We supply camera and survey equipment to film crews and mapping firms, who carry it to site by car and on foot.
We want to add a foldable quadcopter camera drone that lifts a full-frame mirrorless camera.

1. Volume is 500 a year. It is a middle-priced product: cost matters, but a steady picture matters more.
2. It carries cameras up to 800 g. The usual kit weighs 560 g with its 16 mm lens, measures about 140 × 95 × 75 mm and has a 1/4-20 UNC tripod socket. The aircraft must balance with either weight.
3. The picture is kept level through at least 30° of roll each way. The operator can aim it from straight down to at least 45° above the horizon.
4. No propeller or landing leg shows in a level picture with the 16 mm lens.
5. Mass ready to fly, with an 800 g camera, is at most 4.2 kg.
6. Folded with its camera on, it fits a case space of 700 × 300 × 180 mm. Loose items may be packed beside it.
7. The arms open and fold by hand. A 30 N sideways knock at a motor must not unlock an open arm.
8. It uses our customers' battery: 14.8 V, 8 Ah, 160 × 50 × 45 mm, 750 g, with 170 mm leads, an XT90 plug and a five-pole JST XH cell plug. Rated propulsion power is 888 W.
9. It flies at least 15 minutes on a charge with the usual camera kit.
10. It works with ground radios at 2.4 GHz for control and 433 MHz for data, out to 1 km.
11. It lands on short grass, with the battery and the levelled camera at least 35 mm clear of the ground.
12. It is used outdoors in dry weather.

**Design reasoning**

At the 4.2 kg limit each rotor must hold 4.2 × 9.81 / 4 = 10.3 N in hover. With the usual camera I expect 3.51 kg, or 8.6 N. The 888 W divides into 222 W a motor, 15 A at 14.8 V. At about 60 % overall efficiency that gives some 16 N a rotor at full throttle, 1.6 times the weight at the limit. That is enough for filming, but not for aerobatics.

**Large propellers, small case**

Flight time asks for large propellers. A 14 inch disc has 0.0995 m², so the ideal hover power is 4 × 8.6^1.5 / √(2 × 1.225 × 0.0995) = 205 W, or about 340 W from the pack. Using 80 % of 118 Wh gives nearly 17 minutes, less what the boards and gimbal draw; for 15 minutes that may be 0.8 × 118 / 0.25 − 340 = 38 W. Twelve-inch propellers need a sixth more power and fall to about 14 minutes. Fifteen-inch ones are 381 mm across, and my front and rear rotors stand only 382 mm apart. I take 14 inch, which leaves 26 mm between discs.

The rotors then span about 765 mm diagonally, too long for the case. Arms that unplug would need connectors for twelve motor wires, so I hinge them between two plates 26 mm apart. The front rotors stand about 720 mm apart and the rear ones about 610 mm. All four arms fold backward, the rear pair first, and the front pair closes outside them. The front right arm carries the satellite receiver and stops at 99°; the left goes to 105.5°.

Each arm is a 20 × 1 mm tube, 350 mm long. A 16 mm tube with the same wall has half the stiffness. Apart from the rail tubes and the pack plate, plates and tubes are phenolic laminate: it routes cleanly, insulates the boards and lets radio through. Carbon laminate is about seven times as stiff, but it costs more, conducts and shields the aerials. The price is bend. At 7 GPa, full thrust lifts the motor 16 × 285.5² × 321.5 / (3 × 7000 × 2701) = 7.4 mm. This is my largest trade-off. If flight tests show the arms oscillating, a carbon tube of the same size fits without other changes.

An ABS ring on the tube's root turns on an M3 screw, and a C-shaped ABS cradle 36 mm further out stops the open arm. Full thrust puts 16 × 321.5 / 36 = 143 N on the cradle, so its jaws lie flat on the top plate and on a steel strike over the bottom plate. A clamp screw would hold the arm too, but somebody will forget to tighten it. I use a bought 6 mm snap button, 55 mm out, which rides up the strike's ramp and drops in front of it. A 30 N knock backward and the push of the buffer described below put (30 × 321.5 + 1300) / 55 = 199 N on it, or 33 MPa on the edge of the tube's hole. The strike hands it on to the cradle's screw and a 3 mm pin, which sees 199 × 19 / 16.5 = 229 N along the arm and at worst all 199 N across it: together 303 N, or 51 MPa in the 2 mm bottom plate. The laminate stands about 100 MPa. A forward knock puts 268 N on the cradle's ribs, about 5 MPa. A silicone buffer squeezed 0.5 mm presses the button on its strike with an estimated 1.3 N m, against the motor's 0.35 N m peak reaction, so the arm has no play.

**Motors and supply**

The 600 rpm/V motors drive the propellers directly. They give 15 × 60 / (2π × 600) = 0.24 N m, and hover at the mass limit takes about 0.24 × 10.3 / 16 = 0.15 N m. Each has two 4 × 9 × 4 ball bearings, with a circlip taking the thrust. Left- and right-hand propeller threads let drag tighten every nut. ABS clamp halves grip the tube between two small plates; the upper one carries the motor, and spacers lean it 2° inward.

The four 25 A controller channels cover the motors' 22 A peak. The pack's plug is the main switch. I put no fuse in the main path, because a blown one drops the aircraft; a short there is therefore unprotected. With this pack that can mean a fire, so the plus wire needs a fuse right behind the socket after all. It must carry the motors' 4 × 22 = 88 A and the boards, and open only on a dead short, which ends the flight anyway; its rating has to be worked out, as has its place in the 16 mm or so between the folded rear arms, and it adds a little weight. The gimbal's branch has a 3 A fuse.

**Keeping the picture still**

The aircraft can turn itself, so the gimbal needs only roll and tilt. A fork round the camera would add a second leg and bearing; I use one bent aluminium bracket on the left. Both axes have direct-drive motors rated at 0.15 N m. An 800 g camera and its carriers, 5 mm out of balance, ask about 1.06 × 9.81 × 0.005 = 0.05 N m of the roll motor. Slots in bracket and tilt mount let the user balance better than that.

Propeller vibration comes at roughly 67 Hz and above. Eight silicone balls of 4 N/mm carry the camera. With the gimbal alone on them, about 0.9 kg, the natural frequency is 30 Hz and a quarter of the shake passes. So I hang the pack on the same rail: on a stiff rail, 1.9 kg brings it to √(32,000 / 1.9) / 2π = 21 Hz, and about a tenth passes. The two 10 × 1 mm rail tubes are not that stiff. On phenolic ones the pack, 205 mm behind the rear clamps, would sag 7.4 × 205² × 294 / (3 × 7000 × 580) = 7.5 mm and bounce at about 6 Hz. On the carbon ones it sags 1.1 mm and bounces at about 15 Hz. That is still well below the shake, so it steadies the camera less than on a stiff rail. I expect something between a tenth and a quarter, to be tested in flight. The rail moves 4 mm down and 3 mm up to its stops. It leans slightly nose down with the pack off.

The pack is strapped under its own plate and slides to balance the camera. Going from 560 to 800 g moves the centre of mass 0.24 × 205 / 3.75 = 13 mm forward. Sliding the pack 58 mm back returns 11.6 mm, and trimming the rail back returns the rest.

**Legs, aerials and wires**

Three legs stand on any ground. They are 5 mm carbon rods in milled sockets, each held by a thumb screw, and they clip to the rail for transport. A landing on one foot levers 41 × 0.1 = 4 N m into the 2 mm bottom plate, which needs a load test. Even spread over 40 mm of plate that is 6 × 4000 / (40 × 2²) = 150 MPa, too much, so the sockets first need a stiffening plate, which isn't in the model yet. The aerials hang under the belly, facing the ground station. The satellite receiver sits on the arm, away from the supply wires, but the motor wires in that tube pass about 14 mm below it, so the compass needs checking at full throttle.

Motor wires run inside the tubes, with a loop at each front root for the fold. The battery socket is fixed to the frame, so of the supply wires only the pack's own leads cross from the floating rail. The leads of the tilt motor and the camera's sensor pass through the hollow roll shaft.

**Making and assembling 500 a year**

Flat laminate pieces are drilled and routed, so they need no tooling. Arm and motor fittings are moulded in ABS: 2,000 rings and 8,000 clamp halves a year pay for small moulds. The canopy is moulded as well, because its louvres and screw bosses rule out a formed sheet; at 500 a year its mould is the hardest to pay back. Side covers, leg clip and aerial bridge are few or simple enough to print. Rail clamps and gimbal mount are milled aluminium, slit to pinch the tubes.

Assembly starts on the bottom plate with sockets, spacers, controller and strikes. The finished arms go on, the top plate closes them in, and the pivot screws go in last from below. The rail with gimbal and tray follows, then hatch, canopy, camera and pack. Under the canopy, a hatch on two thumb screws opens the middle of the body for service.

**Check against the brief**

- Volume: the processes suit 500 a year. Cost: not costed yet, and due before release. Steady picture: to be tested.
- Camera to 800 g, balanced at both weights: met on estimated masses, with the pack at its rear limit for 800 g. If 2 mm is left over, the rotors' thrust shifts by 2 / 189 = 1 %. The tripod screw fits the camera plate's slots.
- Aim: met, 35° of roll each way, and straight down to straight up.
- Clear picture: met. The nearest propeller edge is 69° off the lens axis against a half-width of 48°, and the feet stand behind the lens.
- Mass: met, about 3.75 kg with 800 g.
- Folded size: met, about 627 × 255 × 158 mm on a straight rail, with legs and propellers off. With the pack at its rear limit the sag of the carbon rail and pack plate adds about 5 mm to the height, and the dampers' stroke 4 mm, which makes 167 mm of the 180; phenolic ones would add some 35 mm and pass the 180 mm.
- Folding by hand: met, in the right order, with 10 N on each button. The 30 N knock: met by the working above, at 51 of about 100 MPa.
- Battery and 888 W: power met, 4 × 222 W. At the rear limit a straight line from pack to plug takes 146 of the leads' 170 mm; whether they still hang free has to be worked out, and the socket moved back if not.
- Fifteen minutes: to be tested; the estimate has little to spare, and the boards' draw has to be measured.
- Radio to 1 km: to be tested, with the carbon rail tubes in place, as they may shield the aerials between them.
- Ground clearance: met for the levelled camera, over 70 mm against 35; not shown for the battery, about 38 mm before legs and bottom plate give. With the dampers at their lower stop its strap would clear 43 mm on a straight rail; a phenolic rail's sag would leave about 33 mm with the usual camera, and less with the pack at its rear limit, where the rail would let it down about 20 mm. There the pack also hangs 83 mm behind the last screws of its plate, which in phenolic laminate would bend 7.4 × 83³ / (3 × 7000 × 33) = 6 mm at the pack's middle and let its end down about 15 mm. Rail tubes and pack plate are therefore carbon, though it costs more; with a seventh of the sag, (20 + 15) / 7 = 5 mm, the battery clears about 38 mm even at the rear limit. The give at the leg sockets has to be worked out, and the legs lengthened if it leaves under 35 mm. A landing on one foot is to be tested, once the sockets are stiffened.
- Dry weather: met. Motors and boards are open, so rain grounds it.

**An unfused pack**

The model that follows still has no fuse in its main path. That holds up the release, for the risk of fire.

design.py (build123d, millimetres) builds the pieces and their assembly, and ends with product, the parts list, where each made piece names the folder of its shop programs. Its other words: bodies: what moves as one, the first standing still; joins: how the copies of a body hold; joints: a tree, each at 0 in the pose drawn; stops: copies that meet at the end of a range; springs: their two ends; cables: drawn only; order: each copy with the way it comes from, and how far; show: about six seconds of the product at work; bends: pressed aside as the other moves; yearly: how many are made in a year; spec: the ratings, loads, sizes and flows of such a product; drives: what moves each axis; tools: tool points with their payload; balances: it walks, flies, swims or balances. Part 1 of 4:

FILE: design.py
"""Folding camera quadcopter with a two-axis gimbal. The nose points to -y; the aircraft's right is -x."""
from functools import cache
from math import atan, cos, degrees, radians, sin, sqrt, tan

from build123d import *


BASE = (Align.CENTER, Align.CENTER, Align.MIN)
FLIP = Rot(180, 0, 0)
SIDES = (-1, 1)

# Holes
M2_CLEAR, M25_CLEAR, M3_CLEAR, NUT_SEAT, NUT_EDGE = 2.4, 2.9, 3.4, 4.2, 4.5
WASHER_T, NUT_H, TAPE_T, THICK_TAPE_T, LEAD_IN = 0.5, 1.5, 2, 3, 0.5

# Body
PLATE_T, THIN_T, PLATE_GAP, ARM_Z = 2, 1.5, 26, 134
FLOOR_Z, CEILING_Z = ARM_Z - PLATE_GAP / 2, ARM_Z + PLATE_GAP / 2
BELLY_Z, DECK_Z = FLOOR_Z - PLATE_T, CEILING_Z + PLATE_T
RIM = [(0, -68), (33, -68), (76, -87), (96, -70), (110, -19), (95, 60), (62, 110), (0, 97)]  # half the outline
ROLL_NOTCH_W, ROLL_NOTCH_Y = 52, -19  # the gimbal's leads turn upward in it, at any trim
BAY_W, BAY_L, BAY_Y = 58, 84, 12  # opening under the hatch
HATCH_W, HATCH_L, HATCH_SCREW_X = 82, 100, 35
HATCH_SLOT_Y, HATCH_SLOT_L, HATCH_SLOT_W = 45, 44, 11
TONGUE = [(33, 132), (20, 145)]  # half of the bottom plate's tongue, which carries the pack's two sockets
DECK_EYE, BELLY_EYE, EYE_HOLE, EYE_BORE, EYE_LIP = (48, 57), (10, 46), 10, 7, 1.5  # grommets of the aerial leads; their holes pass an SMA plug, 9.2 over corners
COVER_X, COVER_Y, COVER_L, COVER_WALL, COVER_FLOOR, COVER_FOOT = 54, 16, 64, 2, 1.4, 11
COVER_SCREW_X, COVER_SCREW_PITCH, COVER_RELIEF, SWITCH_PITCH = 47.5, 50, 3, 15

# Canopy
CANOPY_TOP, CANOPY_LIP, CANOPY_WALL = 46, 3, 2
ROOF_INNER, ROOF_PEAK, ROOF_OUTER, ROOF_REAR, ROOF_NOTCH = (21, -40), (54, -54), (72, -37), (53, 61), (0, 51)
CHEEK, HAUNCH = (101, -47, 18), (67, 98, 23)  # where the flank's facets meet
VENT_TIP, VENT_STEP, VENT_ANGLE, VENT_W, VENT_DEEP = (83, 11.5), (2.7, -14), 55, 4.5, 7
CANOPY_SCREWS, WELL_D, WELL_FLOOR = [(100, -26), (80, 71)], 6.2, 3.5
LIGHT_AT, USB_AT, BUTTON_AT, TAIL_UP, TAIL_SCREW_PITCH = 32, 42, 17, 12, 18  # on the tail
LIGHT_D, USB_D, BUTTON_D, GROMMET_D, GROMMET_SLIT = 8, 10, 8, 6, 4
DRAFT = 1

# Arms
TUBE_D, TUBE_WALL, TUBE_L = 20, 1, 350
FRONT_ROOT, FRONT_SWEEP, REAR_ROOT, REAR_SWEEP = (55.5, -47.5), -17.5, (25, 82), 28.5
RING_D, RING_L, RING_LIP, PIVOT_OFFSET, POST_D, PIVOT_D = 25, 12, 1.5, 15, 8, 3.2
TUBE_START = RING_LIP - RING_L / 2
KEY_W, KEY_L, KEY_PLAY = 3, 3, 0.1  # a slot across the tube's root sits on two keys of the inner mount, square to the snap button
LATCH_AT, LATCH_POST, JAW_W, JAW_ROOT, JAW_FILLET, JAW_TIP = 36, 14.5, 10, 11.5, 1.5, 8
JAW_GRIP = 0.04  # the jaws only guide the tube; the buffer and the snap button hold it
BUFFER_L, BUFFER_H, BUFFER_T, OVERTRAVEL, RIB_TO = 8, 6, 2, 0.5, 6  # the locked tube squeezes its buffer by a quarter, and meets two ribs OVERTRAVEL further on
LOCK_AT, LOCK_D, LOCK_STAND, LOCK_ROUND, LOCK_PRESS = 55, 6, 2.6, 1.2, 6  # a snap button under each tube, clear of the plates and the rail; its leaf bends LOCK_PRESS degrees
LOCK_HOLE, LEAF_L, LEAF_W, LEAF_T = LOCK_D + 0.3, 38, 8, 0.5
LEAF_SEAT, LEAF_FLAT = sqrt((TUBE_D - 2 * TUBE_WALL) ** 2 - LEAF_W ** 2) / 2 + 0.2, LOCK_D / 2 + 2  # the spring's edges press 0.2 into the bore
STRIKE_T, STRIKE_R, STRIKE_GAP, STRIKE_FRONT, STRIKE_BACK, STRIKE_END, NOTCH_R = 1, 1, 0.2, -6, 7, 26, 4.5  # the steel strike behind each button
JOG_AT, JOG_ANGLE, JOG_RISE = 6, 40, (PLATE_GAP - TUBE_D) / 2 - STRIKE_GAP - STRIKE_T  # it steps up from the bottom plate to just under the tube
RAMP_FROM, RAMP_AT, RAMP_ANGLE, RAMP_L = 10, 8, 25, 6.5
PIN_D, PIN_L, PIN_AT, PIN_UP, PIN_HOLE = 3, 6, 2, 2.5, 3.1  # a steel pin clocks strike and outer mount on the bottom plate
PARK_AT, PARK_L, PARK_W, PARK_T = 78, 24, 12, 5  # sponge pads that grip a folded front arm
M3_FLATS, STOP_OFFSET = 5.5, 4  # a folded rear arm's ring stops on the flat of a nut, short of the supply wires
CAP_L, CAP_BEAD, CAP_WALL, CAP_HOLE, CAP_PRESS = 10, 8.5, 1.4, 8, 0.6
CLAMP_T, CLAMP_H, CLAMP_GAP, CLAMP_PITCH, CLAMP_SCREW_PITCH = 8, 14, 4, 40, 28
MOTOR_AT = TUBE_START + TUBE_L - CLAMP_PITCH / 2 - CLAMP_T / 2
MOTOR_LEAN = degrees(atan(THIN_T / CLAMP_PITCH))  # the outboard spacer leans each rotor inward
CLAMP_BACK = CLAMP_GAP / 2 + CLAMP_H
MOUNT_H = CLAMP_BACK + THIN_T / 2
MOTOR_PCD, MOTOR_WAIST = 25, 28  # four M3 on a 25 mm circle, the usual motor base
LEAD_AT, LEAD_UP, LEAD_R, SLEEVE_W, SLEEVE_T, SLEEVE_WALL = 21, 3, 11, 7, 4.4, 0.3  # the motor's leads turn down into the end cap
FRONT_FOLD, RECEIVER_FOLD, REAR_FOLD = 105.5, 99, 60
FOLDS = (RECEIVER_FOLD, FRONT_FOLD, REAR_FOLD, REAR_FOLD)
GPS_CLIPS, GPS_AT, GPS_SIZE, GPS_H = (136, 180), (-206, -99), 42, 12
GPS_PLATE_W, GPS_PLATE_END, GPS_BORE, GPS_SEAM = 40, 11, TUBE_D + 0.1, 1.5
SADDLE_L, SADDLE_W = 30, 8

# Rotors
MOTOR_D, MOTOR_H, HOLDER_H, HOLDER_PCD, STUD_L = 45, 22.5, 5, 13, 25.5
PROP_HUB_D, PROP_HUB_H, PROP_WASHER_H = 18, 5, 4
PROP_R, BLADE_ROOT, BLADE_STEP = 178, 4, 12.5
BLADE = [(13, 6.5, 0, 4.4), (13.5, 6.5, 7, 4), (19, 7.5, 17, 3.5), (30, 10, 21, 3.1), (36, 12, 20, 2.9), (37, 13, 17, 2.7), (36, 13.2, 14, 2.5), (34, 13, 12, 2.3),
         (31.5, 12.5, 10.5, 2.1), (29, 11.8, 9.5, 1.9), (26, 11, 8.5, 1.7), (23, 10, 8, 1.5), (20, 9, 7, 1.4), (16.5, 7.7, 6.5, 1.3), (13, 6.2, 6, 1.2)]  # chord, lead, twist, thickness
BLADE_ANGLES, SPINS = (129.5, 53.5, 55.5, 123), (1, -1, -1, 1)

# Legs
LEG_D, LEG_L, LEG_SPLAY, LEG_DROP = 5, 150, 42.5, 5
LEG_SPOTS = [(-77, -68, 203), (77, -68, -23), (0, 71, 90)]  # x, y, heading; the front sockets stay 1.5 mm clear of the tips of the post screws
SOCKET_W, SOCKET_DEEP, SOCKET_OVER, SOCKET_UNDER, SOCKET_TAIL, SOCKET_BASE = 10, 16, 4.5, 7, 20, 6
SOCKET_SCREWS, THUMB_AT = (-8.5, -16), 11
THUMB_D, THUMB_H, THUMB_L, RELIEF_D, RELIEF_L = 8, 4, 6, 2.3, 2

# Rail and dampers
RAIL_D, RAIL_WALL, RAIL_L, RAIL_X, RAIL_Z, RAIL_FRONT = 10, 1, 300, 57, 105, -44
RAIL_CLAMP_D, RAIL_CLAMP_T, RAIL_CLAMP_LUG, RAIL_CLAMP_SCREW, SLIT = 14, 8, 16, 12, 1
RAIL_BORE = 10.1  # the stock tube slides in a slackened clamp
SHELF_Z = RAIL_Z + RAIL_CLAMP_D / 2
DAMPER_CLAMPS_Y, TRAY_CLAMPS_Y = (-17, 72), (187, 252)
SPACER_D, SPACER_L, SPACER_TAP = 6, 23, 8
BALL_XS, BALL_ROWS, BALL_NECK, BALL_EDGE = (31, 80), (-20, 84), 8, 8
BALL_MIDDLE = sum(BALL_ROWS) / 2
BALL_SPOTS = [(BALL_XS[0], BALL_ROWS[0]), (BALL_XS[1], BALL_MIDDLE), *[(x, BALL_ROWS[1]) for x in BALL_XS]]  # more balls toward the pack
SPARE_BALL_SPOTS = [(BALL_XS[1], BALL_ROWS[0])]
SPACER_SPOTS = [(78, -4), (78, 64), (BALL_XS[0], -4), (BALL_XS[0], 52)]
DAMPER_IN, DAMPER_OUT, DAMPER_FRONT, DAMPER_REAR = BALL_XS[0] - BALL_EDGE, BALL_XS[1] + BALL_EDGE, BALL_ROWS[0] - BALL_EDGE, BALL_ROWS[1] + BALL_EDGE
CRADLE_Z = BELLY_Z - SPACER_L
TRIM_FORWARD, TRIM_BACK, FLOAT_DOWN, FLOAT_UP = 10, 5, 4, 3
TRAY_FRONT = DAMPER_REAR + TRIM_FORWARD
FORK_X, FORK_Y, FORK_W = 34, 158, 12  # the tray's front is forked round the pack's sockets
TRAY = [(FORK_X, FORK_Y), (FORK_X, TRAY_FRONT), (FORK_X + FORK_W, TRAY_FRONT), (48, 146), (60, 178), (60, 248), (54, 267), (32, 338), (0, 329)]  # half the outline
TRAY_VENTS, TRAY_VENT_ANGLE, TRAY_SLOT = [(30.5, 290), (33, 275.5)], 47, (40.5, 229)
PAD_X, PAD_Y, PAD_W, PAD_L = 20, 230, 10, 55
# The pack is strapped under a plate of its own, anywhere from y = 255 to 335, to bring the centre of mass under the middle of the rotors.
# At 277 it balances the camera that is fitted within 2 mm, which the rail trims out; at 335, with the rail trimmed back, the rated 800 g
PACK_W, PACK_L, PACK_H, PACK_Y, PACK_R = 50, 160, 45, 277, 3
PACK_PLATE_END, PACK_PLATE_EAR, PACK_PLATE_Z = 355, 7, RAIL_Z - RAIL_CLAMP_D / 2 - PLATE_T
PACK_Z = PACK_PLATE_Z - TAPE_T - PACK_H
UNDER_PADS = [(15, 240), (15, 310)]
STRAP_W, STRAP_T, STRAP_YS = 20, 1.5, (225, 325)
LEG_CLIP_Y, CLIP_WALL, CLIP_BAR, CLIP_GRIP, CLIP_PITCH, CLIP_DROP = 160, 1.3, 2.4, 0.2, 10.5, 14

# Gimbal
GIMBAL_Z, GIMBAL_MOUNT_Y, GIMBAL_MOUNT_T, GIMBAL_MOUNT_W, GIMBAL_PINCH_X = 120, -51, 10, 140, 66
BOSS_GRIP, BOSS_LIP, BOSS_X, BOSS_STEP_X, PINCH_PITCH = 18, 1, 45, 50, 9  # each rail tube goes BOSS_GRIP deep into its boss, against a lip
BOSS_FRONT, BOSS_BACK = RAIL_FRONT - BOSS_LIP, RAIL_FRONT + BOSS_GRIP
PINCH_YS = [RAIL_FRONT + (BOSS_GRIP + s * PINCH_PITCH) / 2 for s in SIDES]
LIGHTENING_X, LIGHTENING_L, LIGHTENING_W, EYE_D = 33, 20, 7, 9
PANCAKE_D, PANCAKE_H, BELL_SCREW_PITCH, CABLE_BORE = 42, 25, 12, 5
TILT_Y, TILT_UP = -160, 14
BRACKET_T, BRACKET_R, BRACKET_H, BRACKET_BEND, BRACKET_CORNER = 4, 5, 30, 30, 7
BRACKET_HEEL, BRACKET_KNEE, BRACKET_X, BRACKET_TOE = 25, 26, 87, 21
BRACKET_Y = GIMBAL_MOUNT_Y - PANCAKE_H
BRACKET_SLANT = (BRACKET_X - BRACKET_KNEE) / cos(radians(BRACKET_BEND))
BRACKET_REACH = BRACKET_Y - TILT_Y
BRACKET_SLOT_L, BRACKET_SLOT_X, WINDOW_L, WINDOW_H, WINDOW_R, WINDOW_Z, BRACKET_EYE = 30, -4, 40, 14, 4, -1.5, 27
SUPPORT_L, SUPPORT_H, SUPPORT_PITCH = 52, 9, 40
TILT_MOUNT_T, TILT_MOUNT_TOP, TILT_MOUNT_BOTTOM, TILT_MOUNT_W = 3, 37, -42, 34
TILT_MOUNT_X = BRACKET_X - BRACKET_T - PANCAKE_H - TILT_MOUNT_T
SHELF_DROP, SHELF_T, SHELF_L, SHELF_W, SHELF_LUG, SHELF_LUG_T, SHELF_SCREW_PITCH = 31.5, 4, 113, 46, 9, 7, 16
SHELF_SLOTS, SHELF_SLOT_PITCH, SHELF_SLOT_W, SHELF_SLOT_L = 5, 10.5, 7, 32  # the slots pass a 1/4-20 UNC tripod screw
GRIP_FROM, GRIP_PITCH, GRIP_COUNT, GRIP_DEEP = -56, 2, 55, 0.3
CAMERA_X, CAMERA_Y, CAMERA_FRONT, LENS_Z, SHOULDER_Z = -5.5, 3, -17, 33, 66
COVER_SEAM, GRIP_SEAM = 55, 49

# Boards
ESC_W, ESC_L, ESC_Y, PHASE_X, PHASE_PITCH, PHASE_Z = 56, 56, 12, 20, 3.4, 5
MODULE_AT, MODULE_W, MODULE_L, MODULE_H, MODULE_TIE_PITCH = (-37.5, 12), 10, 25, 18, 12
XT90_W, XT90_L, XT90_Y, XT90_PINS, XT90_SCREWS, XT90_FLANGE = 10, 21, 122, 11, 32, 2.5  # XT90 panel connector, on two spacers under the bottom plate's tongue
XT90_MOUTH, XT90_BACK, XT90_DEEP, XT90_GRIP, PLUG_BITE, XT90_DROP = 6, 11, 9, 14, 0.04, 8
CELL_AT, CELL_W, CELL_L, CELL_H, CELL_TIE_Y = (19.5, 116), 15, 24, 6, 112  # cell-voltage sensor with a JST XH socket for the pack's cell lead
TIE_W, TIE_T, TIE_SLOT_L, TIE_SLOT_W = 2.5, 1, 5, 2.4
SUPPLY_D, SUPPLY_TIE_Y, GPS_LEAD_D, CORD_D = 5.3, 84, 3.6, 2
GPS_ANCHOR, CORD_HITCH, CORD_ANCHOR = (-75, -18), (-24, -55, 156), (92, -46)  # the satellite receiver's lead and its return cord, on the top plate
AERIAL_Y, AERIAL_W, AERIAL_DEEP, AERIAL_FLAT, AERIAL_WALL, AERIAL_FOOT, AERIAL_SCREWS = 10, 24, 12, 6, 4, 2.5, 48  # the aerials' bridge under the belly
SMA_D, SMA_HOLE, STUB_X, STUB_D, STUB_L, WHISKER_X, WHISKER_D, WHISKER_L = 6.35, 6.6, -5, 9, 48, 7, 3, 55  # the stub screws on an SMA jack, 1/4-36 UNS
HUB_L, HUB_W, HUB_T, HUB_PORTS = 50, 18, 1.6, (-16.5, -5.5, 5.5, 16.5)


# ---------------------------------------------------------------- frames and shared sketches
def both_sides(half):
    """A closed outline from its half at x >= 0."""
    return [*half, *[(-x, y) for x, y in half[::-1] if x]]


def paired(spots):
    return [(s * x, y) for s in SIDES for x, y in spots]


def square(pitch_x, pitch_y=None):
    return [(i * pitch_x / 2, j * (pitch_y or pitch_x) / 2) for i in SIDES for j in SIDES]


def ring_of(diameter):
    return square(diameter * cos(radians(45)))


def plan(place):
    return place.position.X, place.position.Y


def turned_over(flip):
    return FLIP if flip else Location()


ARM_SIDES = SIDES * 2  # front right, front left, rear right, rear left
ARMS = [Pos(s * x, y, ARM_Z) * Rot(0, 0, 90 - s * (90 - sweep))
        for (x, y), sweep in ((FRONT_ROOT, FRONT_SWEEP), (REAR_ROOT, REAR_SWEEP)) for s in SIDES]
ROOTS = [arm * turned_over(flip) for arm, flip in zip(ARMS, (True, False, False, True))]
LATCHES = [arm * Pos(LATCH_AT, 0, 0) * Rot(0, 0, 90 - 90 * s) for arm, s in zip(ARMS, ARM_SIDES)]
LOCKS = [arm * Pos(LOCK_AT, 0, 0) * Rot(0, 180, 0) for arm in ARMS]
PIVOTS = [plan(root * Pos(0, PIVOT_OFFSET, 0)) for root in ROOTS]
POSTS = [plan(latch * Pos(0, -LATCH_POST, 0)) for latch in LATCHES]
PINS = [plan(latch * Pos(0, PIN_AT, 0)) for latch in LATCHES]
FOLDED = [Pos(x, y) * Rot(0, 0, s * fold) * Pos(-x, -y) * arm for (x, y), s, fold, arm in zip(PIVOTS, ARM_SIDES, FOLDS, ARMS)]
PARKS = [arm * Pos(PARK_AT, 0, 0) for arm in FOLDED[:2]]
FOLD_STOPS = [arm * Pos(-(RING_L + M3_FLATS) / 2, s * STOP_OFFSET, -PLATE_GAP / 2) * Rot(0, 0, 30) for arm, s in zip(FOLDED[2:], SIDES)]
MOUNTS = [arm * Pos(MOTOR_AT, 0, 0) * Rot(0, -MOTOR_LEAN, 0) for arm in ARMS]
MOTORS = [mount * Pos(0, 0, MOUNT_H + THIN_T) for mount in MOUNTS]
ROTORS = [motor * Rot(0, 0, angle - arm.orientation.Z) for motor, angle, arm in zip(MOTORS, BLADE_ANGLES, ARMS)]
HOLDERS = [rotor * Pos(0, 0, MOTOR_H) for rotor in ROTORS]
GPS_POSTS = [(GPS_CLIPS[0], LATCH_POST), (GPS_CLIPS[1], -LATCH_POST)]  # the two clips face opposite ways
CLIPS = [ARMS[0] * Pos(x, 0, 0) * turned_over(y > 0) for x, y in GPS_POSTS]
SOCKETS = [Pos(x, y, BELLY_Z) * Rot(0, 0, heading) for x, y, heading in LEG_SPOTS]
LEG_AXIS = Pos(0, 0, -LEG_DROP) * Rot(0, 180 - LEG_SPLAY, 0)  # z runs down the leg, x lies on its lower side
THUMB_AXIS = LEG_AXIS * Pos(0, 0, THUMB_AT) * Rot(0, 90, 0)
ROLL = Pos(0, GIMBAL_MOUNT_Y, GIMBAL_Z) * Rot(90, 0, 0)
BRACKET = Pos(0, BRACKET_Y, GIMBAL_Z)
SLANT = Pos(BRACKET_KNEE, 0, 0) * Rot(0, 0, -BRACKET_BEND) * Pos(BRACKET_SLANT / 2, 0, 0) * Rot(-90, 0, 0) * Rot(0, 0, 180)  # rear face of the slanted leg
SUPPORT_Z = (BRACKET_H - SUPPORT_H) / 2
TILT = Pos(BRACKET_X - BRACKET_T, TILT_Y, GIMBAL_Z) * Rot(0, -90, 0)
CRADLE = Pos(0, TILT_Y, GIMBAL_Z) * Rot(-TILT_UP, 0, 0)
TILT_MOUNT = CRADLE * Location(Plane.YZ.offset(TILT_MOUNT_X))
CAMERA = CRADLE * Pos(CAMERA_X, CAMERA_Y, -SHELF_DROP)
CANOPY = Pos(0, 0, DECK_Z)
AERIALS = Pos(0, AERIAL_Y, BELLY_Z) * FLIP  # z runs down from the belly
WHISKER_AXES = [Pos(WHISKER_X, s * (AERIAL_FLAT + AERIAL_DEEP / 3), 2 * AERIAL_DEEP / 3) * Rot(-45 * s, 0, 0) for s in SIDES]  # from the inside of the bridge outward
MODULE_TIES = [(MODULE_AT[0], MODULE_AT[1] + s * MODULE_TIE_PITCH / 2) for s in SIDES]


def facet(a, b, c, inset=0):
    """The plane of one canopy facet, its normal outward, moved in by inset."""
    a, b, c = Vector(a), Vector(b), Vector(c)
    normal = (b - a).cross(c - a).normalized()
    return Plane(a, (b - a).normalized(), normal if normal.Z > 0 else -normal).offset(-inset)


def tail_spot(side, along):
    """A place on the canopy's tail, z outward."""
    notch, corner = Vector(*RIM[7], CANOPY_LIP), Vector(side * RIM[6][0], RIM[6][1], CANOPY_LIP)
    face = facet(notch, corner, (side * HAUNCH[0], *HAUNCH[1:]))
    return Location(face) * Pos(along, TAIL_UP if face.y_dir.Z > 0 else -TAIL_UP, 0)


LIGHT_SPOT, USB_SPOT, BUTTON_SPOT = tail_spot(1, LIGHT_AT), tail_spot(-1, USB_AT), tail_spot(-1, BUTTON_AT)
TAIL_SCREWS = [spot * Pos(s * TAIL_SCREW_PITCH / 2, 0, 0) for spot in (LIGHT_SPOT, USB_SPOT) for s in SIDES]
GROMMET_SPOT = Location(facet((-RIM[3][0], RIM[3][1], CANOPY_LIP), (-RIM[4][0], RIM[4][1], CANOPY_LIP), (-CHEEK[0], *CHEEK[1:]))) * Pos(22, -6, 0)


def vent_slots(grow=0, length=70):
    """The three vents of each flank, in plan."""
    with BuildSketch() as slots:
        for k in range(3):
            with Locations(Pos(VENT_TIP[0] + k * VENT_STEP[0], VENT_TIP[1] + k * VENT_STEP[1]) * Rot(0, 0, VENT_ANGLE) * Pos(length / 2, 0)):
                SlotCenterToCenter(length, VENT_W + 2 * grow)
        mirror(about=Plane.YZ)
    return slots.sketch


def holes(spots, diameter):
    """Round holes of one size, as a sketch."""
    with BuildSketch() as rounds:
        with Locations(*spots):
            Circle(diameter / 2)
    return rounds.sketch


def tie_slots(spots, held, turn=0):
    """A pair of slots for each cable tie, either side of what it holds"""
    with BuildSketch() as slots:
        with Locations(*[Pos(*spot) * Rot(0, 0, turn) * Pos(s * (held + TIE_SLOT_W) / 2, 0) for spot in spots for s in SIDES]):
            SlotOverall(TIE_SLOT_L, TIE_SLOT_W, rotation=90)
    return slots.sketch


# ---------------------------------------------------------------- routed plates
def main_outline(bottom=False):
    """The bottom plate also has a notch for the gimbal and a tongue at its tail."""
    (corner_x, corner_y), (_, tail_y), root_x = RIM[6], RIM[7], TONGUE[0][0]
    notch = [(0, ROLL_NOTCH_Y), (ROLL_NOTCH_W / 2, ROLL_NOTCH_Y), (ROLL_NOTCH_W / 2, RIM[0][1])]
    half = [*notch, *RIM[1:7], (root_x, tail_y + (corner_y - tail_y) * root_x / corner_x), *TONGUE] if bottom else RIM
    with BuildSketch() as outline:
        Polygon(*both_sides(half[1:]), align=None)
        fillet(outline.vertices(), 2)
        add(vent_slots(), mode=Mode.SUBTRACT)
    return outline.sketch


def socket_screws():
    return [plan(socket * Pos(u, 0, 0)) for socket in SOCKETS for u in SOCKET_SCREWS]


COVER_SCREWS = paired([(COVER_SCREW_X, COVER_Y + s * COVER_SCREW_PITCH / 2) for s in SIDES])
HATCH_SCREWS = paired([(HATCH_SCREW_X, BAY_Y)])
XT90_SPOTS = [(0, XT90_Y + s * XT90_SCREWS / 2) for s in SIDES]

TRAY_SCREWS = paired([(RAIL_X - RAIL_CLAMP_SCREW, y) for y in TRAY_CLAMPS_Y])
AERIAL_SPOTS = [(0, AERIAL_Y + s * AERIAL_SCREWS / 2) for s in SIDES]


def make_bottom_plate():
    with BuildPart() as plate:
        with BuildSketch():
            add(main_outline(bottom=True))
            add(holes(PIVOTS, PIVOT_D), mode=Mode.SUBTRACT)
            add(holes(PINS, PIN_D), mode=Mode.SUBTRACT)
            add(holes(POSTS + XT90_SPOTS + AERIAL_SPOTS, NUT_SEAT), mode=Mode.SUBTRACT)
            add(holes([*socket_screws(), *paired(SPACER_SPOTS), *COVER_SCREWS, *map(plan, FOLD_STOPS)], M3_CLEAR), mode=Mode.SUBTRACT)
            add(holes([BELLY_EYE], EYE_HOLE), mode=Mode.SUBTRACT)
            with Locations((0, XT90_Y)):
                RectangleRounded(XT90_W + 0.4, XT90_L + 0.4, 1.2, mode=Mode.SUBTRACT)  # XT90 panel cut-out
            add(tie_slots(MODULE_TIES, MODULE_W), mode=Mode.SUBTRACT)
            add(tie_slots([(CELL_AT[0], CELL_TIE_Y)], CELL_W), mode=Mode.SUBTRACT)
        extrude(amount=PLATE_T)
    return plate.part


def make_top_plate():
    with BuildPart() as plate:
        with BuildSketch():
            add(main_outline())
            with Locations((0, BAY_Y)):
                RectangleRounded(BAY_W, BAY_L, 3, mode=Mode.SUBTRACT)
            add(holes(POSTS, M3_CLEAR), mode=Mode.SUBTRACT)
            add(holes([*PIVOTS, *paired(CANOPY_SCREWS), *HATCH_SCREWS], NUT_SEAT), mode=Mode.SUBTRACT)
            add(holes([DECK_EYE], EYE_HOLE), mode=Mode.SUBTRACT)
            add(tie_slots([(0, SUPPLY_TIE_Y)], SUPPLY_D), mode=Mode.SUBTRACT)
            add(tie_slots([GPS_ANCHOR], GPS_LEAD_D), mode=Mode.SUBTRACT)
            add(tie_slots([CORD_ANCHOR], GPS_LEAD_D, 90), mode=Mode.SUBTRACT)
        extrude(amount=PLATE_T)
    return plate.part


def make_hatch():
    with BuildPart() as plate:
        with BuildSketch():
            with Locations((0, BAY_Y)):
                RectangleRounded(HATCH_W, HATCH_L, 8)
            with Locations((0, HATCH_SLOT_Y)):
                SlotOverall(HATCH_SLOT_L, HATCH_SLOT_W, mode=Mode.SUBTRACT)  # signal leads pass up to the autopilot
            add(holes(HATCH_SCREWS, M3_CLEAR), mode=Mode.SUBTRACT)
        extrude(amount=PLATE_T)
    return plate.part


def motor_plate(corner_hole, edge):
    length, width = CLAMP_PITCH + 2 * edge, CLAMP_SCREW_PITCH + 2 * edge
    with BuildPart() as plate:
        with BuildSketch():
            RectangleRounded(length, width, edge)
            with Locations(*[(0, s * (MOTOR_WAIST / 2 + 30)) for s in SIDES]):
                Circle(30, mode=Mode.SUBTRACT)
            Circle(5, mode=Mode.SUBTRACT)  # clears the shaft's circlip
            add(holes(ring_of(MOTOR_PCD), M3_CLEAR), mode=Mode.SUBTRACT)
            add(holes(square(CLAMP_PITCH, CLAMP_SCREW_PITCH), corner_hole), mode=Mode.SUBTRACT)
        extrude(amount=THIN_T)
    return plate.part


def make_motor_top_plate():
    return motor_plate(M3_CLEAR, CLAMP_T / 2)


def make_motor_bottom_plate():
    return motor_plate(NUT_SEAT, NUT_EDGE)


def make_motor_spacer():
    with BuildPart() as plate:
        with BuildSketch():
            SlotCenterToCenter(CLAMP_SCREW_PITCH, CLAMP_T, rotation=90)
            add(holes([(0, s * CLAMP_SCREW_PITCH / 2) for s in SIDES], M3_CLEAR), mode=Mode.SUBTRACT)
        extrude(amount=THIN_T)
    return plate.part


def make_receiver_plate():
    reach = (GPS_CLIPS[1] - GPS_CLIPS[0]) / 2
    with BuildPart() as plate:
        with BuildSketch() as outline:
            with Locations((sum(GPS_CLIPS) / 2, 0)):
                Rectangle(2 * (reach + GPS_PLATE_END), GPS_PLATE_W)
                Circle(reach + GPS_PLATE_END - 0.5, mode=Mode.INTERSECT)
            fillet(outline.vertices().filter_by(lambda v: abs(v.Y) > 1), 5)
            for x in GPS_CLIPS:  # curved slots, in which the receiver is turned to face ahead
                with BuildLine(mode=Mode.PRIVATE):
                    arc = RadiusArc((x, -LATCH_POST), (x, LATCH_POST), (sum(GPS_CLIPS) / 2 - x) / reach * sqrt(reach ** 2 + LATCH_POST ** 2))
                SlotArc(arc, M3_CLEAR, mode=Mode.SUBTRACT)
        extrude(amount=THIN_T)
    return plate.part


def make_lower_damper_plate():
    """Two strips that carry the balls, and a bridge on which the rail bottoms; open under the clamps for their stroke and their key"""
    inner, outer, bridge = BALL_XS[0] + BALL_EDGE, BALL_XS[1] - BALL_EDGE, (DAMPER_CLAMPS_Y[0] + 10, DAMPER_CLAMPS_Y[1] - 10)
    with BuildPart() as plate:
        with BuildSketch() as outline:
            Polygon((DAMPER_IN, DAMPER_FRONT), (inner, DAMPER_FRONT), (inner, bridge[0]), (outer, bridge[0]), (outer, DAMPER_FRONT), (DAMPER_OUT, DAMPER_FRONT),
                    (DAMPER_OUT, DAMPER_REAR), (outer, DAMPER_REAR), (outer, bridge[1]), (inner, bridge[1]), (inner, DAMPER_REAR), (DAMPER_IN, DAMPER_REAR), align=None)
            fillet(outline.vertices(), 4)
            with Locations(((inner + outer) / 2 - 2, sum(bridge) / 2)):
                RectangleRounded(outer - inner, bridge[1] - bridge[0] - 24, 6, mode=Mode.SUBTRACT)
            add(holes(BALL_SPOTS + SPARE_BALL_SPOTS, BALL_NECK), mode=Mode.SUBTRACT)
            add(holes(SPACER_SPOTS, M3_CLEAR), mode=Mode.SUBTRACT)
        extrude(amount=PLATE_T)
    return plate.part


def make_upper_damper_plate():
    """A spine over the rail with an ear for each ball; it keeps 4 mm from the spacers and from the screws under the body"""
    nose, inner, outer = DAMPER_CLAMPS_Y[0] - NUT_EDGE, RAIL_X - RAIL_CLAMP_SCREW - NUT_EDGE, RAIL_X + 12
    front, rear, post = BALL_ROWS[0] + BALL_EDGE, BALL_ROWS[1] - BALL_EDGE, POSTS[3]
    with BuildPart() as plate:
        with BuildSketch() as outline:
            Polygon((DAMPER_IN, DAMPER_FRONT), (inner - 2, DAMPER_FRONT), (inner + 1, nose), (outer + 1, nose), (outer + 4, DAMPER_FRONT), (DAMPER_OUT, DAMPER_FRONT),
                    (DAMPER_OUT, front), (outer + 7, front), (outer, front + 7), (outer, BALL_MIDDLE - 20), (DAMPER_OUT, BALL_MIDDLE - BALL_EDGE), (DAMPER_OUT, BALL_MIDDLE + BALL_EDGE),
                    (outer, BALL_MIDDLE + 20), (outer, rear - 4), (DAMPER_OUT, rear), (DAMPER_OUT, DAMPER_REAR), (DAMPER_IN, DAMPER_REAR), (DAMPER_IN, rear),
                    (inner, rear), (inner, front + 7), (inner - 7, front), (DAMPER_IN, front), align=None)
            fillet(outline.vertices(), 3)
            with Locations((post[0], post[1] + 5)):
                SlotCenterToCenter(10, 11, rotation=90, mode=Mode.SUBTRACT)  # for the tip of the rear latch's screw
            with Locations((RAIL_X, sum(DAMPER_CLAMPS_Y) / 2)):
                SlotOverall(64, 10, rotation=90, mode=Mode.SUBTRACT)
            add(holes(BALL_SPOTS + SPARE_BALL_SPOTS, BALL_NECK), mode=Mode.SUBTRACT)
            add(holes([(RAIL_X - RAIL_CLAMP_SCREW, y) for y in DAMPER_CLAMPS_Y], NUT_SEAT), mode=Mode.SUBTRACT)
        extrude(amount=PLATE_T)
    return plate.part


def make_battery_tray():
    with BuildPart() as plate:
        with BuildSketch() as outline:
            Polygon(*both_sides(TRAY), align=None)
            fillet(outline.vertices(), 4)
            for s in SIDES:
                for x, y in TRAY_VENTS:
                    with Locations(Pos(s * x, y) * Rot(0, 0, 90 - s * (90 - TRAY_VENT_ANGLE)) * Pos(15, 0)):
                        SlotCenterToCenter(30, 4, mode=Mode.SUBTRACT)
            with Locations(*paired([TRAY_SLOT])):
                SlotOverall(28, 3.5, rotation=90, mode=Mode.SUBTRACT)
            add(holes(TRAY_SCREWS, M3_CLEAR), mode=Mode.SUBTRACT)
        extrude(amount=PLATE_T)
    return plate.part


def make_pack_plate():
    """It hangs on the tray's four screws. Its spine is as wide as the pack, so that the straps go round both wherever the pack lies"""
    with BuildPart() as plate:
        with BuildSketch() as outline:
            with Locations((0, TRAY_CLAMPS_Y[0])):
                Rectangle(PACK_W, PACK_PLATE_END - TRAY_CLAMPS_Y[0], align=(Align.CENTER, Align.MIN))
            with Locations(*[(0, y) for y in TRAY_CLAMPS_Y]):
                Rectangle(2 * (RAIL_X - RAIL_CLAMP_SCREW + PACK_PLATE_EAR), 2 * PACK_PLATE_EAR)
            fillet(outline.vertices(), 4)
            add(holes(TRAY_SCREWS, M3_CLEAR), mode=Mode.SUBTRACT)
        extrude(amount=PLATE_T)
    return plate.part


def make_roll_support():
    with BuildPart() as plate:
        with BuildSketch():
            RectangleRounded(SUPPORT_L, SUPPORT_H, 2)
            add(holes([(s * SUPPORT_PITCH / 2, 0) for s in SIDES], M25_CLEAR), mode=Mode.SUBTRACT)
        extrude(amount=PLATE_T)
    return plate.part


def make_tilt_mount():
    half = TILT_MOUNT_W / 2
    with BuildPart() as plate:
        with BuildSketch() as outline:
            Polygon(*both_sides([(half - 3, TILT_MOUNT_BOTTOM), (half, -24), (half, 22), (half - 6, TILT_MOUNT_TOP)]), align=None)
            fillet(outline.vertices(), 4)
            with Locations(*[(s * BELL_SCREW_PITCH / 2, 8) for s in SIDES]):
                SlotOverall(44, M25_CLEAR, rotation=90, mode=Mode.SUBTRACT)  # the camera is raised or lowered to balance
            with Locations((0, 8)):
                SlotOverall(36, CABLE_BORE, rotation=90, mode=Mode.SUBTRACT)
            add(holes([(s * SHELF_SCREW_PITCH / 2, -SHELF_DROP - SHELF_LUG_T / 2) for s in SIDES], M3_CLEAR), mode=Mode.SUBTRACT)
        extrude(amount=TILT_MOUNT_T)
    return plate.part


# ---------------------------------------------------------------- mouldings
@cache
def canopy_form(inset=0):
    """The faceted canopy as a solid, inset from its outer skin."""
    rim = [(*p, CANOPY_LIP) for p in RIM]
    inner, peak, outer, rear, notch = [(*p, CANOPY_TOP) for p in (ROOF_INNER, ROOF_PEAK, ROOF_OUTER, ROOF_REAR, ROOF_NOTCH)]
    with BuildPart() as brow:  # the hollow between the two horns
        Box(400, 400, 200)
        split(bisect_by=facet(rim[0], rim[1], inner, inset))
        split(bisect_by=facet(rim[1], rim[2], inner, inset))
    with BuildPart() as form:
        with BuildSketch():
            Polygon(*both_sides(RIM[1:]), align=None)
            if inset:
                offset(amount=-inset, kind=Kind.INTERSECTION)
        extrude(amount=CANOPY_TOP - inset)
        split(bisect_by=Plane.YZ)
        for corners in ((rim[2], rim[3], peak), (rim[3], rim[4], CHEEK), (rim[4], rim[5], outer),
                        (rim[5], rim[6], HAUNCH), (rim[6], rim[7], HAUNCH), (notch, rear, HAUNCH)):
            split(bisect_by=facet(*corners, inset), keep=Keep.BOTTOM)
        add(brow.part, mode=Mode.SUBTRACT)
        mirror(about=Plane.YZ)
    return form.part


@cache
def canopy_inside():
    """The vents' louvre walls and the screw bosses."""
    with BuildPart() as walls:
        for slot in vent_slots(1.5).faces():
            extrude(slot, amount=CANOPY_TOP, dir=(0, 0, 1), taper=-DRAFT / 2)
        add(canopy_form(VENT_DEEP), mode=Mode.SUBTRACT)
        with Locations(*paired(CANOPY_SCREWS)):
            Cone(WELL_D / 2 + 1.5, WELL_D / 2 + 2, 30, align=BASE)
        add(canopy_form(CANOPY_WALL / 2), mode=Mode.INTERSECT)
    return walls.part


@cache
def canopy_openings():
    """The vents and the screw wells."""
    with BuildPart() as openings:
        for slot in vent_slots().faces():
            extrude(slot, amount=CANOPY_TOP, dir=(0, 0, 1), taper=-DRAFT / 2)
        with Locations(*paired(CANOPY_SCREWS)):
            Cylinder(M3_CLEAR / 2, WELL_FLOOR, align=BASE)
            with Locations((0, 0, WELL_FLOOR)):
                Cone(WELL_D / 2, WELL_D / 2 + 0.5, 30, align=BASE)
    return openings.part


@cache
def grommet_slit():
    """From the rim up to the grommet's hole: the receiver's lead is laid in with its plugs on"""
    with BuildPart() as slit:
        with BuildSketch():
            with Locations(Pos(*plan(GROMMET_SPOT)) * Rot(0, 0, degrees(atan((RIM[4][0] - RIM[3][0]) / (RIM[4][1] - RIM[3][1]))))):
                Rectangle(2 * GROMMET_D, GROMMET_SLIT)
        extrude(amount=GROMMET_SPOT.position.Z, taper=DRAFT)
        add(canopy_form(), mode=Mode.INTERSECT)
    return slit.part


CANOPY_HOLES = [(LIGHT_SPOT, LIGHT_D), (USB_SPOT, USB_D), (BUTTON_SPOT, BUTTON_D), (GROMMET_SPOT, GROMMET_D), *[(spot, M2_CLEAR) for spot in TAIL_SCREWS]]


def make_canopy(drilled=True):
    with BuildPart() as canopy:
        add(canopy_form())
        add(canopy_form(CANOPY_WALL), mode=Mode.SUBTRACT)
        add(canopy_inside())
        add(canopy_openings(), mode=Mode.SUBTRACT)
        add(grommet_slit(), mode=Mode.SUBTRACT)
        for spot, diameter in CANOPY_HOLES if drilled else ():
            with Locations(spot):
                Cylinder(diameter / 2, 3 * CANOPY_WALL, mode=Mode.SUBTRACT)
    return canopy.part


def clamp_seat():
    """The tube's seat leans as the motor does, both ways from its middle: the half has no wrong way round."""
    with BuildPart() as seat:
        Cylinder(TUBE_D / 2, 6 * CLAMP_T, rotation=(0, 90 - MOTOR_LEAN, 0))
        split(bisect_by=Plane.YZ)
        mirror(about=Plane.YZ)
    return seat.part


def make_clamp_half():
    with BuildPart() as core:  # cored from the back, to an even wall round the tube
        with BuildSketch(Plane.XY.offset(CLAMP_BACK)):
            SlotOverall(CLAMP_SCREW_PITCH - CLAMP_T, CLAMP_T - 4, rotation=90)
        extrude(amount=-CLAMP_H + 4, taper=DRAFT)
        Cylinder(TUBE_D / 2 + 2.4, 2 * CLAMP_T, rotation=(0, 90, 0), mode=Mode.SUBTRACT)
    with BuildPart() as half:
        with BuildSketch(Plane.XY.offset(CLAMP_GAP / 2)):
            SlotCenterToCenter(CLAMP_SCREW_PITCH, CLAMP_T, rotation=90)
        extrude(amount=CLAMP_H, taper=DRAFT * 0.6)
        add(clamp_seat(), mode=Mode.SUBTRACT)
        add(core.part, mode=Mode.SUBTRACT)
        with Locations(*[(0, s * CLAMP_SCREW_PITCH / 2, CLAMP_GAP / 2) for s in SIDES]):
            Cone(M3_CLEAR / 2 - 0.1, M3_CLEAR / 2 + 0.05, CLAMP_H, align=BASE, mode=Mode.SUBTRACT)
    return half.part


def post_hole(length):
    """A screw hole cored from both ends."""
    with BuildPart() as hole:
        with Locations(Location(), FLIP):
            Cone(PIVOT_D / 2 - 0.03, PIVOT_D / 2 + 0.1, length / 2, align=BASE)
    return hole.part


def make_inner_mount():
    bore, lip, half, lean = TUBE_D / 2 + 0.05, TUBE_D / 2 - TUBE_WALL - 0.5, RING_L / 2, tan(radians(DRAFT))
    key, tip = (KEY_W - KEY_PLAY) / 2, TUBE_START + KEY_L - LEAD_IN
    with BuildPart() as mount:
        with BuildSketch():
            Polygon((-half, 0), (half, 0), (half, RING_D / 2 - 0.1 - half * lean), (0, RING_D / 2 - 0.1), (-half, RING_D / 2 - 0.1 - half * lean), align=None)
        revolve(axis=Axis.X)
        with Locations((0, PIVOT_OFFSET, 0)):
            Cylinder(POST_D / 2, RING_D)
        with Locations((0, PIVOT_OFFSET / 2 + 2, 0)):
            Box(3, PIVOT_OFFSET - 4, RING_D - 1)  # web between ring and post
        with BuildSketch():
            Polygon((-half, 0), (half, 0), (half, bore + 0.5), (half - 0.4, bore + 0.1), (TUBE_START, bore), (TUBE_START, lip), (-half, lip), align=None)
        revolve(axis=Axis.X, mode=Mode.SUBTRACT)
        with BuildSketch(Plane.XZ):  # two keys with a lead-in
            Polygon((TUBE_START, -key), (tip - LEAD_IN, -key), (tip, LEAD_IN - key), (tip, key - LEAD_IN), (tip - LEAD_IN, key), (TUBE_START, key), align=None)
        extrude(amount=bore + LEAD_IN, both=True)
        Cylinder(lip, RING_L, rotation=(0, 90, 0), mode=Mode.SUBTRACT)
        with Locations((0, PIVOT_OFFSET, 0)):
            add(post_hole(RING_D), mode=Mode.SUBTRACT)
    return mount.part


def pin_hole():
    """In the outer mount's lower jaw, which stands on the strike"""
    with BuildPart() as hole:
        with Locations((0, PIN_AT, STRIKE_T - PLATE_GAP / 2)):
            Cone(PIN_HOLE / 2 + LEAD_IN, PIN_HOLE / 2, LEAD_IN, align=BASE)
            Cylinder(PIN_HOLE / 2, (PLATE_GAP - TUBE_D) / 2 - STRIKE_T + JAW_GRIP, align=BASE)
    return hole.part


def make_outer_mount():
    """A post with two jaws, which lie flat on the top plate and the strike and pass lift and landings on. Its throat holds the buffer, between two ribs."""
    seat, top, heel, pocket = TUBE_D / 2 - JAW_GRIP, PLATE_GAP / 2, -LATCH_POST - POST_D / 2, BUFFER_H / 2 + 0.4
    rib_top, rib_foot = [(-OVERTRAVEL - sqrt((TUBE_D / 2) ** 2 - z ** 2), z) for z in (RIB_TO, pocket)]
    with BuildPart() as mount:
        with BuildSketch(Plane.YZ):
            with BuildLine():
                Polyline((-JAW_ROOT, 0), (heel - 1, 0), (heel - 1, top + 1), (JAW_TIP, top + 1), (JAW_TIP, seat + 1), (JAW_TIP / 2, seat))  # the mouth has a lead-in
                FilletPolyline((JAW_TIP / 2, seat), (-JAW_ROOT, seat), (-JAW_ROOT, RIB_TO), rib_top, radius=JAW_FILLET)
                RadiusArc(rib_top, rib_foot, -TUBE_D / 2)
                Polyline(rib_foot, (-JAW_ROOT, pocket), (-JAW_ROOT, 0))
            make_face()
            mirror(about=Plane.XZ)
        extrude(amount=JAW_W / 2 + 1, both=True, taper=DRAFT * 0.6)
        with BuildSketch(Plane.XY.offset(STRIKE_T - top)):  # the post is round at the back
            with Locations((0, heel + TUBE_D)):
                SlotOverall(2 * TUBE_D, JAW_W, rotation=90)
        extrude(amount=PLATE_GAP - STRIKE_T, mode=Mode.INTERSECT)
        with Locations((0, -LATCH_POST, 0)):
            add(post_hole(PLATE_GAP), mode=Mode.SUBTRACT)
        add(pin_hole(), mode=Mode.SUBTRACT)
    return mount.part


def make_receiver_clip():
    """A ring with a slit post; the screw that holds the receiver's plate draws it shut on the tube."""
    top, lean = PLATE_GAP / 2, tan(radians(DRAFT * 0.6)) * JAW_W / 2
    with BuildPart() as bore:
        with BuildSketch():
            Polygon((-JAW_W / 2, 0), (JAW_W / 2, 0), (JAW_W / 2, GPS_BORE / 2 + lean), (0, GPS_BORE / 2), (-JAW_W / 2, GPS_BORE / 2 + lean), align=None)
        revolve(axis=Axis.X)
        with BuildSketch(Plane.YZ):
            Rectangle(TUBE_D, SLIT, align=(Align.MAX, Align.CENTER))
        extrude(amount=JAW_W, both=True, taper=-DRAFT)
    with BuildPart() as clip:
        with BuildSketch():
            Polygon((-JAW_W / 2, 0), (JAW_W / 2, 0), (JAW_W / 2, top - lean), (0, top), (-JAW_W / 2, top - lean), align=None)
        revolve(axis=Axis.X)
        with Locations((0, -LATCH_POST, 0)):
            Cylinder(POST_D / 2, PLATE_GAP)
        with Locations((0, -LATCH_POST / 2 - 2, 0)):
            Box(3, LATCH_POST - 4, PLATE_GAP - 2)  # web between ring and post
        add(bore.part, mode=Mode.SUBTRACT)
        with Locations((0, -LATCH_POST, 0)):
            add(post_hole(PLATE_GAP), mode=Mode.SUBTRACT)
    return clip.part


def end_cap_form():
    bore = TUBE_D / 2 - TUBE_WALL
    return turned((0, 0), (bore - 0.15, 0), (bore + CAP_PRESS / 2, CAP_BEAD), (bore - 0.2, CAP_L), (0, CAP_L))


def make_end_cap():
    """Six flared fingers spring into the tube's bore"""
    inside = TUBE_D / 2 - TUBE_WALL - CAP_WALL
    with BuildPart() as cap:
        add(end_cap_form())
        with BuildSketch(Plane.XZ):
            Polygon((0, 0), (CAP_HOLE / 2 + 0.6, 0), (CAP_HOLE / 2, 0.6), (CAP_HOLE / 2, CAP_WALL), (inside, CAP_WALL), (inside + 0.3, CAP_L), (0, CAP_L), align=None)
        revolve(mode=Mode.SUBTRACT)
        with BuildSketch(Plane.XY.offset(CAP_L)):
            with PolarLocations(inside, 6, 30):
                Rectangle(6, 2)
        extrude(amount=CAP_WALL + 0.3 - CAP_L, taper=DRAFT, mode=Mode.SUBTRACT)
    return cap.part


# ---------------------------------------------------------------- prints
def make_side_cover():
    height = PLATE_GAP - 0.4
    with BuildPart() as cover:
        with BuildSketch():
            Rectangle(COVER_FOOT, COVER_L, align=(Align.MAX, Align.CENTER))
        extrude(amount=height)
        with BuildSketch(Plane.XY.offset(COVER_FLOOR)):
            with Locations((-COVER_WALL, 0)):
                Rectangle(COVER_FOOT, COVER_L - 2 * COVER_WALL, align=(Align.MAX, Align.CENTER))
        extrude(amount=height, mode=Mode.SUBTRACT)
        with Locations((-COVER_FOOT, 0)):
            Box(2 * COVER_RELIEF, COVER_L / 2, 4 * COVER_FLOOR, mode=Mode.SUBTRACT)  # clears the power module's ties
        with Locations(*[(COVER_SCREW_X - COVER_X, s * COVER_SCREW_PITCH / 2) for s in SIDES]):
            Cylinder(M3_CLEAR / 2, 2 * COVER_WALL, mode=Mode.SUBTRACT)
        with BuildSketch(Plane.YZ):
            with Locations((0, PLATE_GAP / 2)):
                Rectangle(8, 5)  # holds the gimbal switch on the left side, vents the controller on the right
            add(holes([(s * SWITCH_PITCH / 2, PLATE_GAP / 2) for s in SIDES], M2_CLEAR))
        extrude(amount=-COVER_WALL, mode=Mode.SUBTRACT)
    return cover.part

def make_leg_clip():
    """One springy jaw pair grips the rail; three more hold the legs for transport, below the tray's clamps."""
    rail, leg = RAIL_D - CLIP_GRIP, LEG_D - CLIP_GRIP
    legs, bar = [(k * CLIP_PITCH, -CLIP_DROP) for k in (-1, 0, 1)], -rail / 2 - 0.2
    with BuildPart() as clip:
        with BuildSketch():
            Circle(rail / 2 + CLIP_WALL)
            with Locations((0, bar)):
                Rectangle(2 * CLIP_PITCH, CLIP_BAR, align=(Align.CENTER, Align.MAX))
            with Locations(*legs):
                Circle(leg / 2 + CLIP_WALL)
                Rectangle(leg - 1 + 2 * CLIP_WALL, CLIP_DROP + bar, align=(Align.CENTER, Align.MIN))
            Circle(rail / 2, mode=Mode.SUBTRACT)
            with Locations((0, RAIL_D / 2)):
                Rectangle(rail - 0.9, RAIL_D, mode=Mode.SUBTRACT)
            with Locations(*legs):
                Circle(leg / 2, mode=Mode.SUBTRACT)
                SlotOverall(2 * (CLIP_DROP + bar - CLIP_BAR), leg - 1, rotation=90, mode=Mode.SUBTRACT)
            with Locations(*[(x, y - leg / 2) for x, y in legs]):
                Rectangle(leg - 0.5, leg, mode=Mode.SUBTRACT)
        extrude(amount=12)
    return clip.part


def make_aerial_bridge():
    """It holds the 433 MHz stub straight down, and the two 2.4 GHz whiskers square to each other. z = 0 lies on the belly."""
    inner, outer, under, end = AERIAL_FLAT + AERIAL_DEEP, AERIAL_FLAT + AERIAL_DEEP + AERIAL_WALL * sqrt(2), AERIAL_DEEP + AERIAL_FOOT, AERIAL_SCREWS / 2 + NUT_EDGE
    with BuildPart() as bridge:
        with BuildSketch(Plane.YZ):
            Polygon(*both_sides([(AERIAL_FLAT, AERIAL_DEEP), (inner, 0), (end, 0), (end, AERIAL_FOOT), (outer - AERIAL_FOOT, AERIAL_FOOT), (outer - under, under)]), align=None)
        extrude(amount=AERIAL_W / 2, both=True)
        with Locations(*[(0, s * AERIAL_SCREWS / 2) for s in SIDES]):
            Cylinder(M3_CLEAR / 2, 4 * AERIAL_FOOT, mode=Mode.SUBTRACT)
        with Locations((STUB_X, 0, AERIAL_DEEP)):
            Cylinder(SMA_HOLE / 2, 4 * AERIAL_FOOT, mode=Mode.SUBTRACT)
        with Locations(*WHISKER_AXES):
            Cylinder(WHISKER_D / 2 + 0.1, 3 * AERIAL_WALL, mode=Mode.SUBTRACT)
    return bridge.part


# ---------------------------------------------------------------- the locks' strikes
JOG_FLAT = (JOG_RISE - (2 * STRIKE_R + STRIKE_T) * (1 - cos(radians(JOG_ANGLE)))) / sin(radians(JOG_ANGLE))
JOG_RUN = (2 * STRIKE_R + STRIKE_T) * sin(radians(JOG_ANGLE)) + JOG_FLAT * cos(radians(JOG_ANGLE))


def strike_outline(stretch=0):
    """In plan, without the ramp. stretch: how much longer the step is in the flat."""
    button, half = LOCK_AT - LATCH_AT + stretch, JAW_W / 2
    with BuildSketch() as outline:
        Polygon((-half, -LATCH_POST), (half, -LATCH_POST), (half, STRIKE_FRONT), (RAMP_FROM + stretch, STRIKE_FRONT), (button - NOTCH_R, 0), (STRIKE_END + stretch, 0),
                (STRIKE_END + stretch, RAMP_AT), (RAMP_FROM + stretch, RAMP_AT), (RAMP_FROM + stretch, STRIKE_BACK), (-half, STRIKE_BACK), align=None)
        fillet(outline.vertices().group_by(Axis.X)[0].sort_by(Axis.Y)[-1], 2)
        fillet(outline.vertices().group_by(Axis.X)[-1].sort_by(Axis.Y)[0], 1.5)
        with Locations((0, -LATCH_POST)):
            Circle(half)
        with Locations((button, LOCK_D / 2 - NOTCH_R)):
            Circle(NOTCH_R, mode=Mode.SUBTRACT)  # open to the front, so that a fingertip can press the button flush with the tube
        add(holes([(0, -LATCH_POST)], PIVOT_D), mode=Mode.SUBTRACT)
        add(holes([(0, PIN_AT)], PIN_HOLE), mode=Mode.SUBTRACT)
    return outline.sketch


def strike(side):
    """It lies under the outer mount, on its screw and pin. The button rides up its ramp and drops in front of it. z = 0 is the bottom plate's face."""
    middle, bend = STRIKE_T / 2, STRIKE_R + STRIKE_T / 2
    jog, knee = [bend * tan(radians(a / 2)) for a in (JOG_ANGLE, RAMP_ANGLE)]
    land, slope = JOG_RISE + middle, knee + RAMP_L
    with BuildPart() as plate:
        with BuildSketch(Plane.XZ):
            with BuildLine():
                FilletPolyline((-JAW_W, middle), (JOG_AT + jog, middle), (JOG_AT + JOG_RUN - jog, land), (STRIKE_END + 1, land), radius=bend)
            trace(line_width=STRIKE_T)
        extrude(amount=TUBE_D, both=True)
        extrude(strike_outline(), amount=PLATE_GAP, both=True, mode=Mode.INTERSECT)
        with BuildSketch(Plane.YZ.offset(RAMP_FROM)):
            with BuildLine():
                FilletPolyline((STRIKE_BACK, land), (RAMP_AT + knee, land), (RAMP_AT + knee + slope * cos(radians(RAMP_ANGLE)), land - slope * sin(radians(RAMP_ANGLE))), radius=bend)
            trace(line_width=STRIKE_T)
        extrude(amount=STRIKE_END - RAMP_FROM, dir=(1, 0, 0))
        if side < 0:
            mirror(about=Plane.YZ, mode=Mode.REPLACE)
    return plate.part


def make_left_strike():
    return strike(1)


def make_right_strike():
    return strike(-1)


# ---------------------------------------------------------------- tubes and aluminium
def tube(diameter, wall, length):
    with BuildPart() as stock:
        with BuildSketch(Plane.YZ):
            Circle(diameter / 2)
            Circle(diameter / 2 - wall, mode=Mode.SUBTRACT)
        extrude(amount=length)
    return stock.part


def make_arm_tube():
    with BuildPart() as arm:
        add(tube(TUBE_D, TUBE_WALL, TUBE_L))
        with Locations(Pos(LOCK_AT - TUBE_START, 0, 0) * FLIP):
            Cylinder(LOCK_HOLE / 2, TUBE_D, align=BASE, mode=Mode.SUBTRACT)  # for the snap button
        Box(2 * KEY_L, 2 * TUBE_D, KEY_W, mode=Mode.SUBTRACT)  # for the inner mount's keys
    return arm.part


def make_rail_tube():
    return tube(RAIL_D, RAIL_WALL, RAIL_L)


def lead_in(bore):
    """The countersink of a bore whose mouth is at z = 0 and which runs toward +z."""
    return turned((0, 0), (bore / 2 + LEAD_IN, 0), (bore / 2 - LEAD_IN, 2 * LEAD_IN), (0, 2 * LEAD_IN))


def rail_clamp_outline():
    with BuildSketch() as outline:
        Circle(RAIL_CLAMP_D / 2)
        Rectangle(RAIL_CLAMP_LUG, RAIL_CLAMP_D, align=(Align.MAX, Align.CENTER))
        fillet(outline.vertices().group_by(Axis.X)[0], 1)
    return outline.sketch


def slit_clamp(lower_hole):
    """The tube runs along z; the screw runs along y and pinches the slit."""
    with BuildPart() as clamp:
        extrude(rail_clamp_outline(), amount=RAIL_CLAMP_T / 2, both=True)
        Cylinder(RAIL_BORE / 2, RAIL_CLAMP_T, mode=Mode.SUBTRACT)
        with Locations(*[end * Pos(0, 0, -RAIL_CLAMP_T / 2) for end in (Location(), FLIP)]):
            add(lead_in(RAIL_BORE), mode=Mode.SUBTRACT)
        Box(RAIL_CLAMP_LUG, SLIT, RAIL_CLAMP_T, align=(Align.MAX, Align.CENTER, Align.CENTER), mode=Mode.SUBTRACT)
        with Locations(Pos(-RAIL_CLAMP_SCREW, 0, 0) * Rot(-90, 0, 0)):
            Cylinder(M3_CLEAR / 2, RAIL_CLAMP_D, align=BASE, mode=Mode.SUBTRACT)
            Cylinder(lower_hole / 2, RAIL_CLAMP_D, mode=Mode.SUBTRACT)
    return clamp.part


def make_rail_clamp():
    """Its screw comes from below, where a key reaches it to trim the rail"""
    return slit_clamp(M3_CLEAR)


def make_tray_clamp():
    """Its screw comes down through the tray into the tapped lower lug, and on through the pack plate."""
    return slit_clamp(3)


def socket_outline():
    along, across = Vector(sin(radians(LEG_SPLAY)), -cos(radians(LEG_SPLAY))), Vector(cos(radians(LEG_SPLAY)), sin(radians(LEG_SPLAY)))
    mouth = Vector(0, -LEG_DROP) + along * SOCKET_DEEP
    over, under = mouth + across * SOCKET_OVER, mouth - across * SOCKET_UNDER
    with BuildSketch() as outline:
        Polygon((-SOCKET_TAIL, 0), (-SOCKET_TAIL, -SOCKET_BASE), under - along * ((under.Y + SOCKET_BASE) / along.Y), under, over,
                over - along * (over.Y / along.Y), align=None)
        fillet(outline.vertices().sort_by_distance((-SOCKET_UNDER, -SOCKET_BASE, 0))[0], 3.5)
        fillet(outline.vertices().sort_by(Axis.Y)[:2], 1)
    return outline.sketch


def make_leg_socket():
    with BuildPart() as socket:
        with BuildSketch(Plane.XZ):
            add(socket_outline())
        extrude(amount=SOCKET_W / 2, both=True)
        with Locations(LEG_AXIS):
            Cylinder((LEG_D + 0.1) / 2, SOCKET_DEEP, align=BASE, mode=Mode.SUBTRACT)
        with Locations(LEG_AXIS * Pos(0, 0, SOCKET_DEEP) * FLIP):
            add(lead_in(LEG_D + 0.1), mode=Mode.SUBTRACT)
        with Locations(THUMB_AXIS):
            Cylinder(1.5, SOCKET_UNDER, align=BASE, mode=Mode.SUBTRACT)
        with Locations(*[(u, 0) for u in SOCKET_SCREWS]):
            Cylinder(1.5, 4 * SOCKET_BASE, mode=Mode.SUBTRACT)
    return socket.part


def make_thumb_screw():
    with BuildPart() as screw:
        Cylinder(THUMB_D / 2, THUMB_H, align=BASE)  # knurled
        chamfer(screw.edges().filter_by(GeomType.CIRCLE).sort_by(Axis.Z)[-1], 0.4)
        with Locations(FLIP):
            Cylinder(1.5, THUMB_L, align=BASE)
        chamfer(screw.edges().sort_by(Axis.Z)[0], 0.3)
        with Locations(FLIP):
            Cylinder(1.5, RELIEF_L, align=BASE, mode=Mode.SUBTRACT)
            Cylinder(RELIEF_D / 2, RELIEF_L, align=BASE)  # thread relief
    return screw.part


def make_damper_spacer():
    with BuildPart() as spacer:
        Cylinder(SPACER_D / 2, SPACER_L, align=BASE)
        chamfer(spacer.edges().filter_by(GeomType.CIRCLE), 0.3)
        Cylinder(1.25, SPACER_L, align=BASE, mode=Mode.SUBTRACT)
        with Locations(Location(), Pos(0, 0, SPACER_L) * FLIP):
            Cylinder(1.5, SPACER_TAP, align=BASE, mode=Mode.SUBTRACT)
    return spacer.part
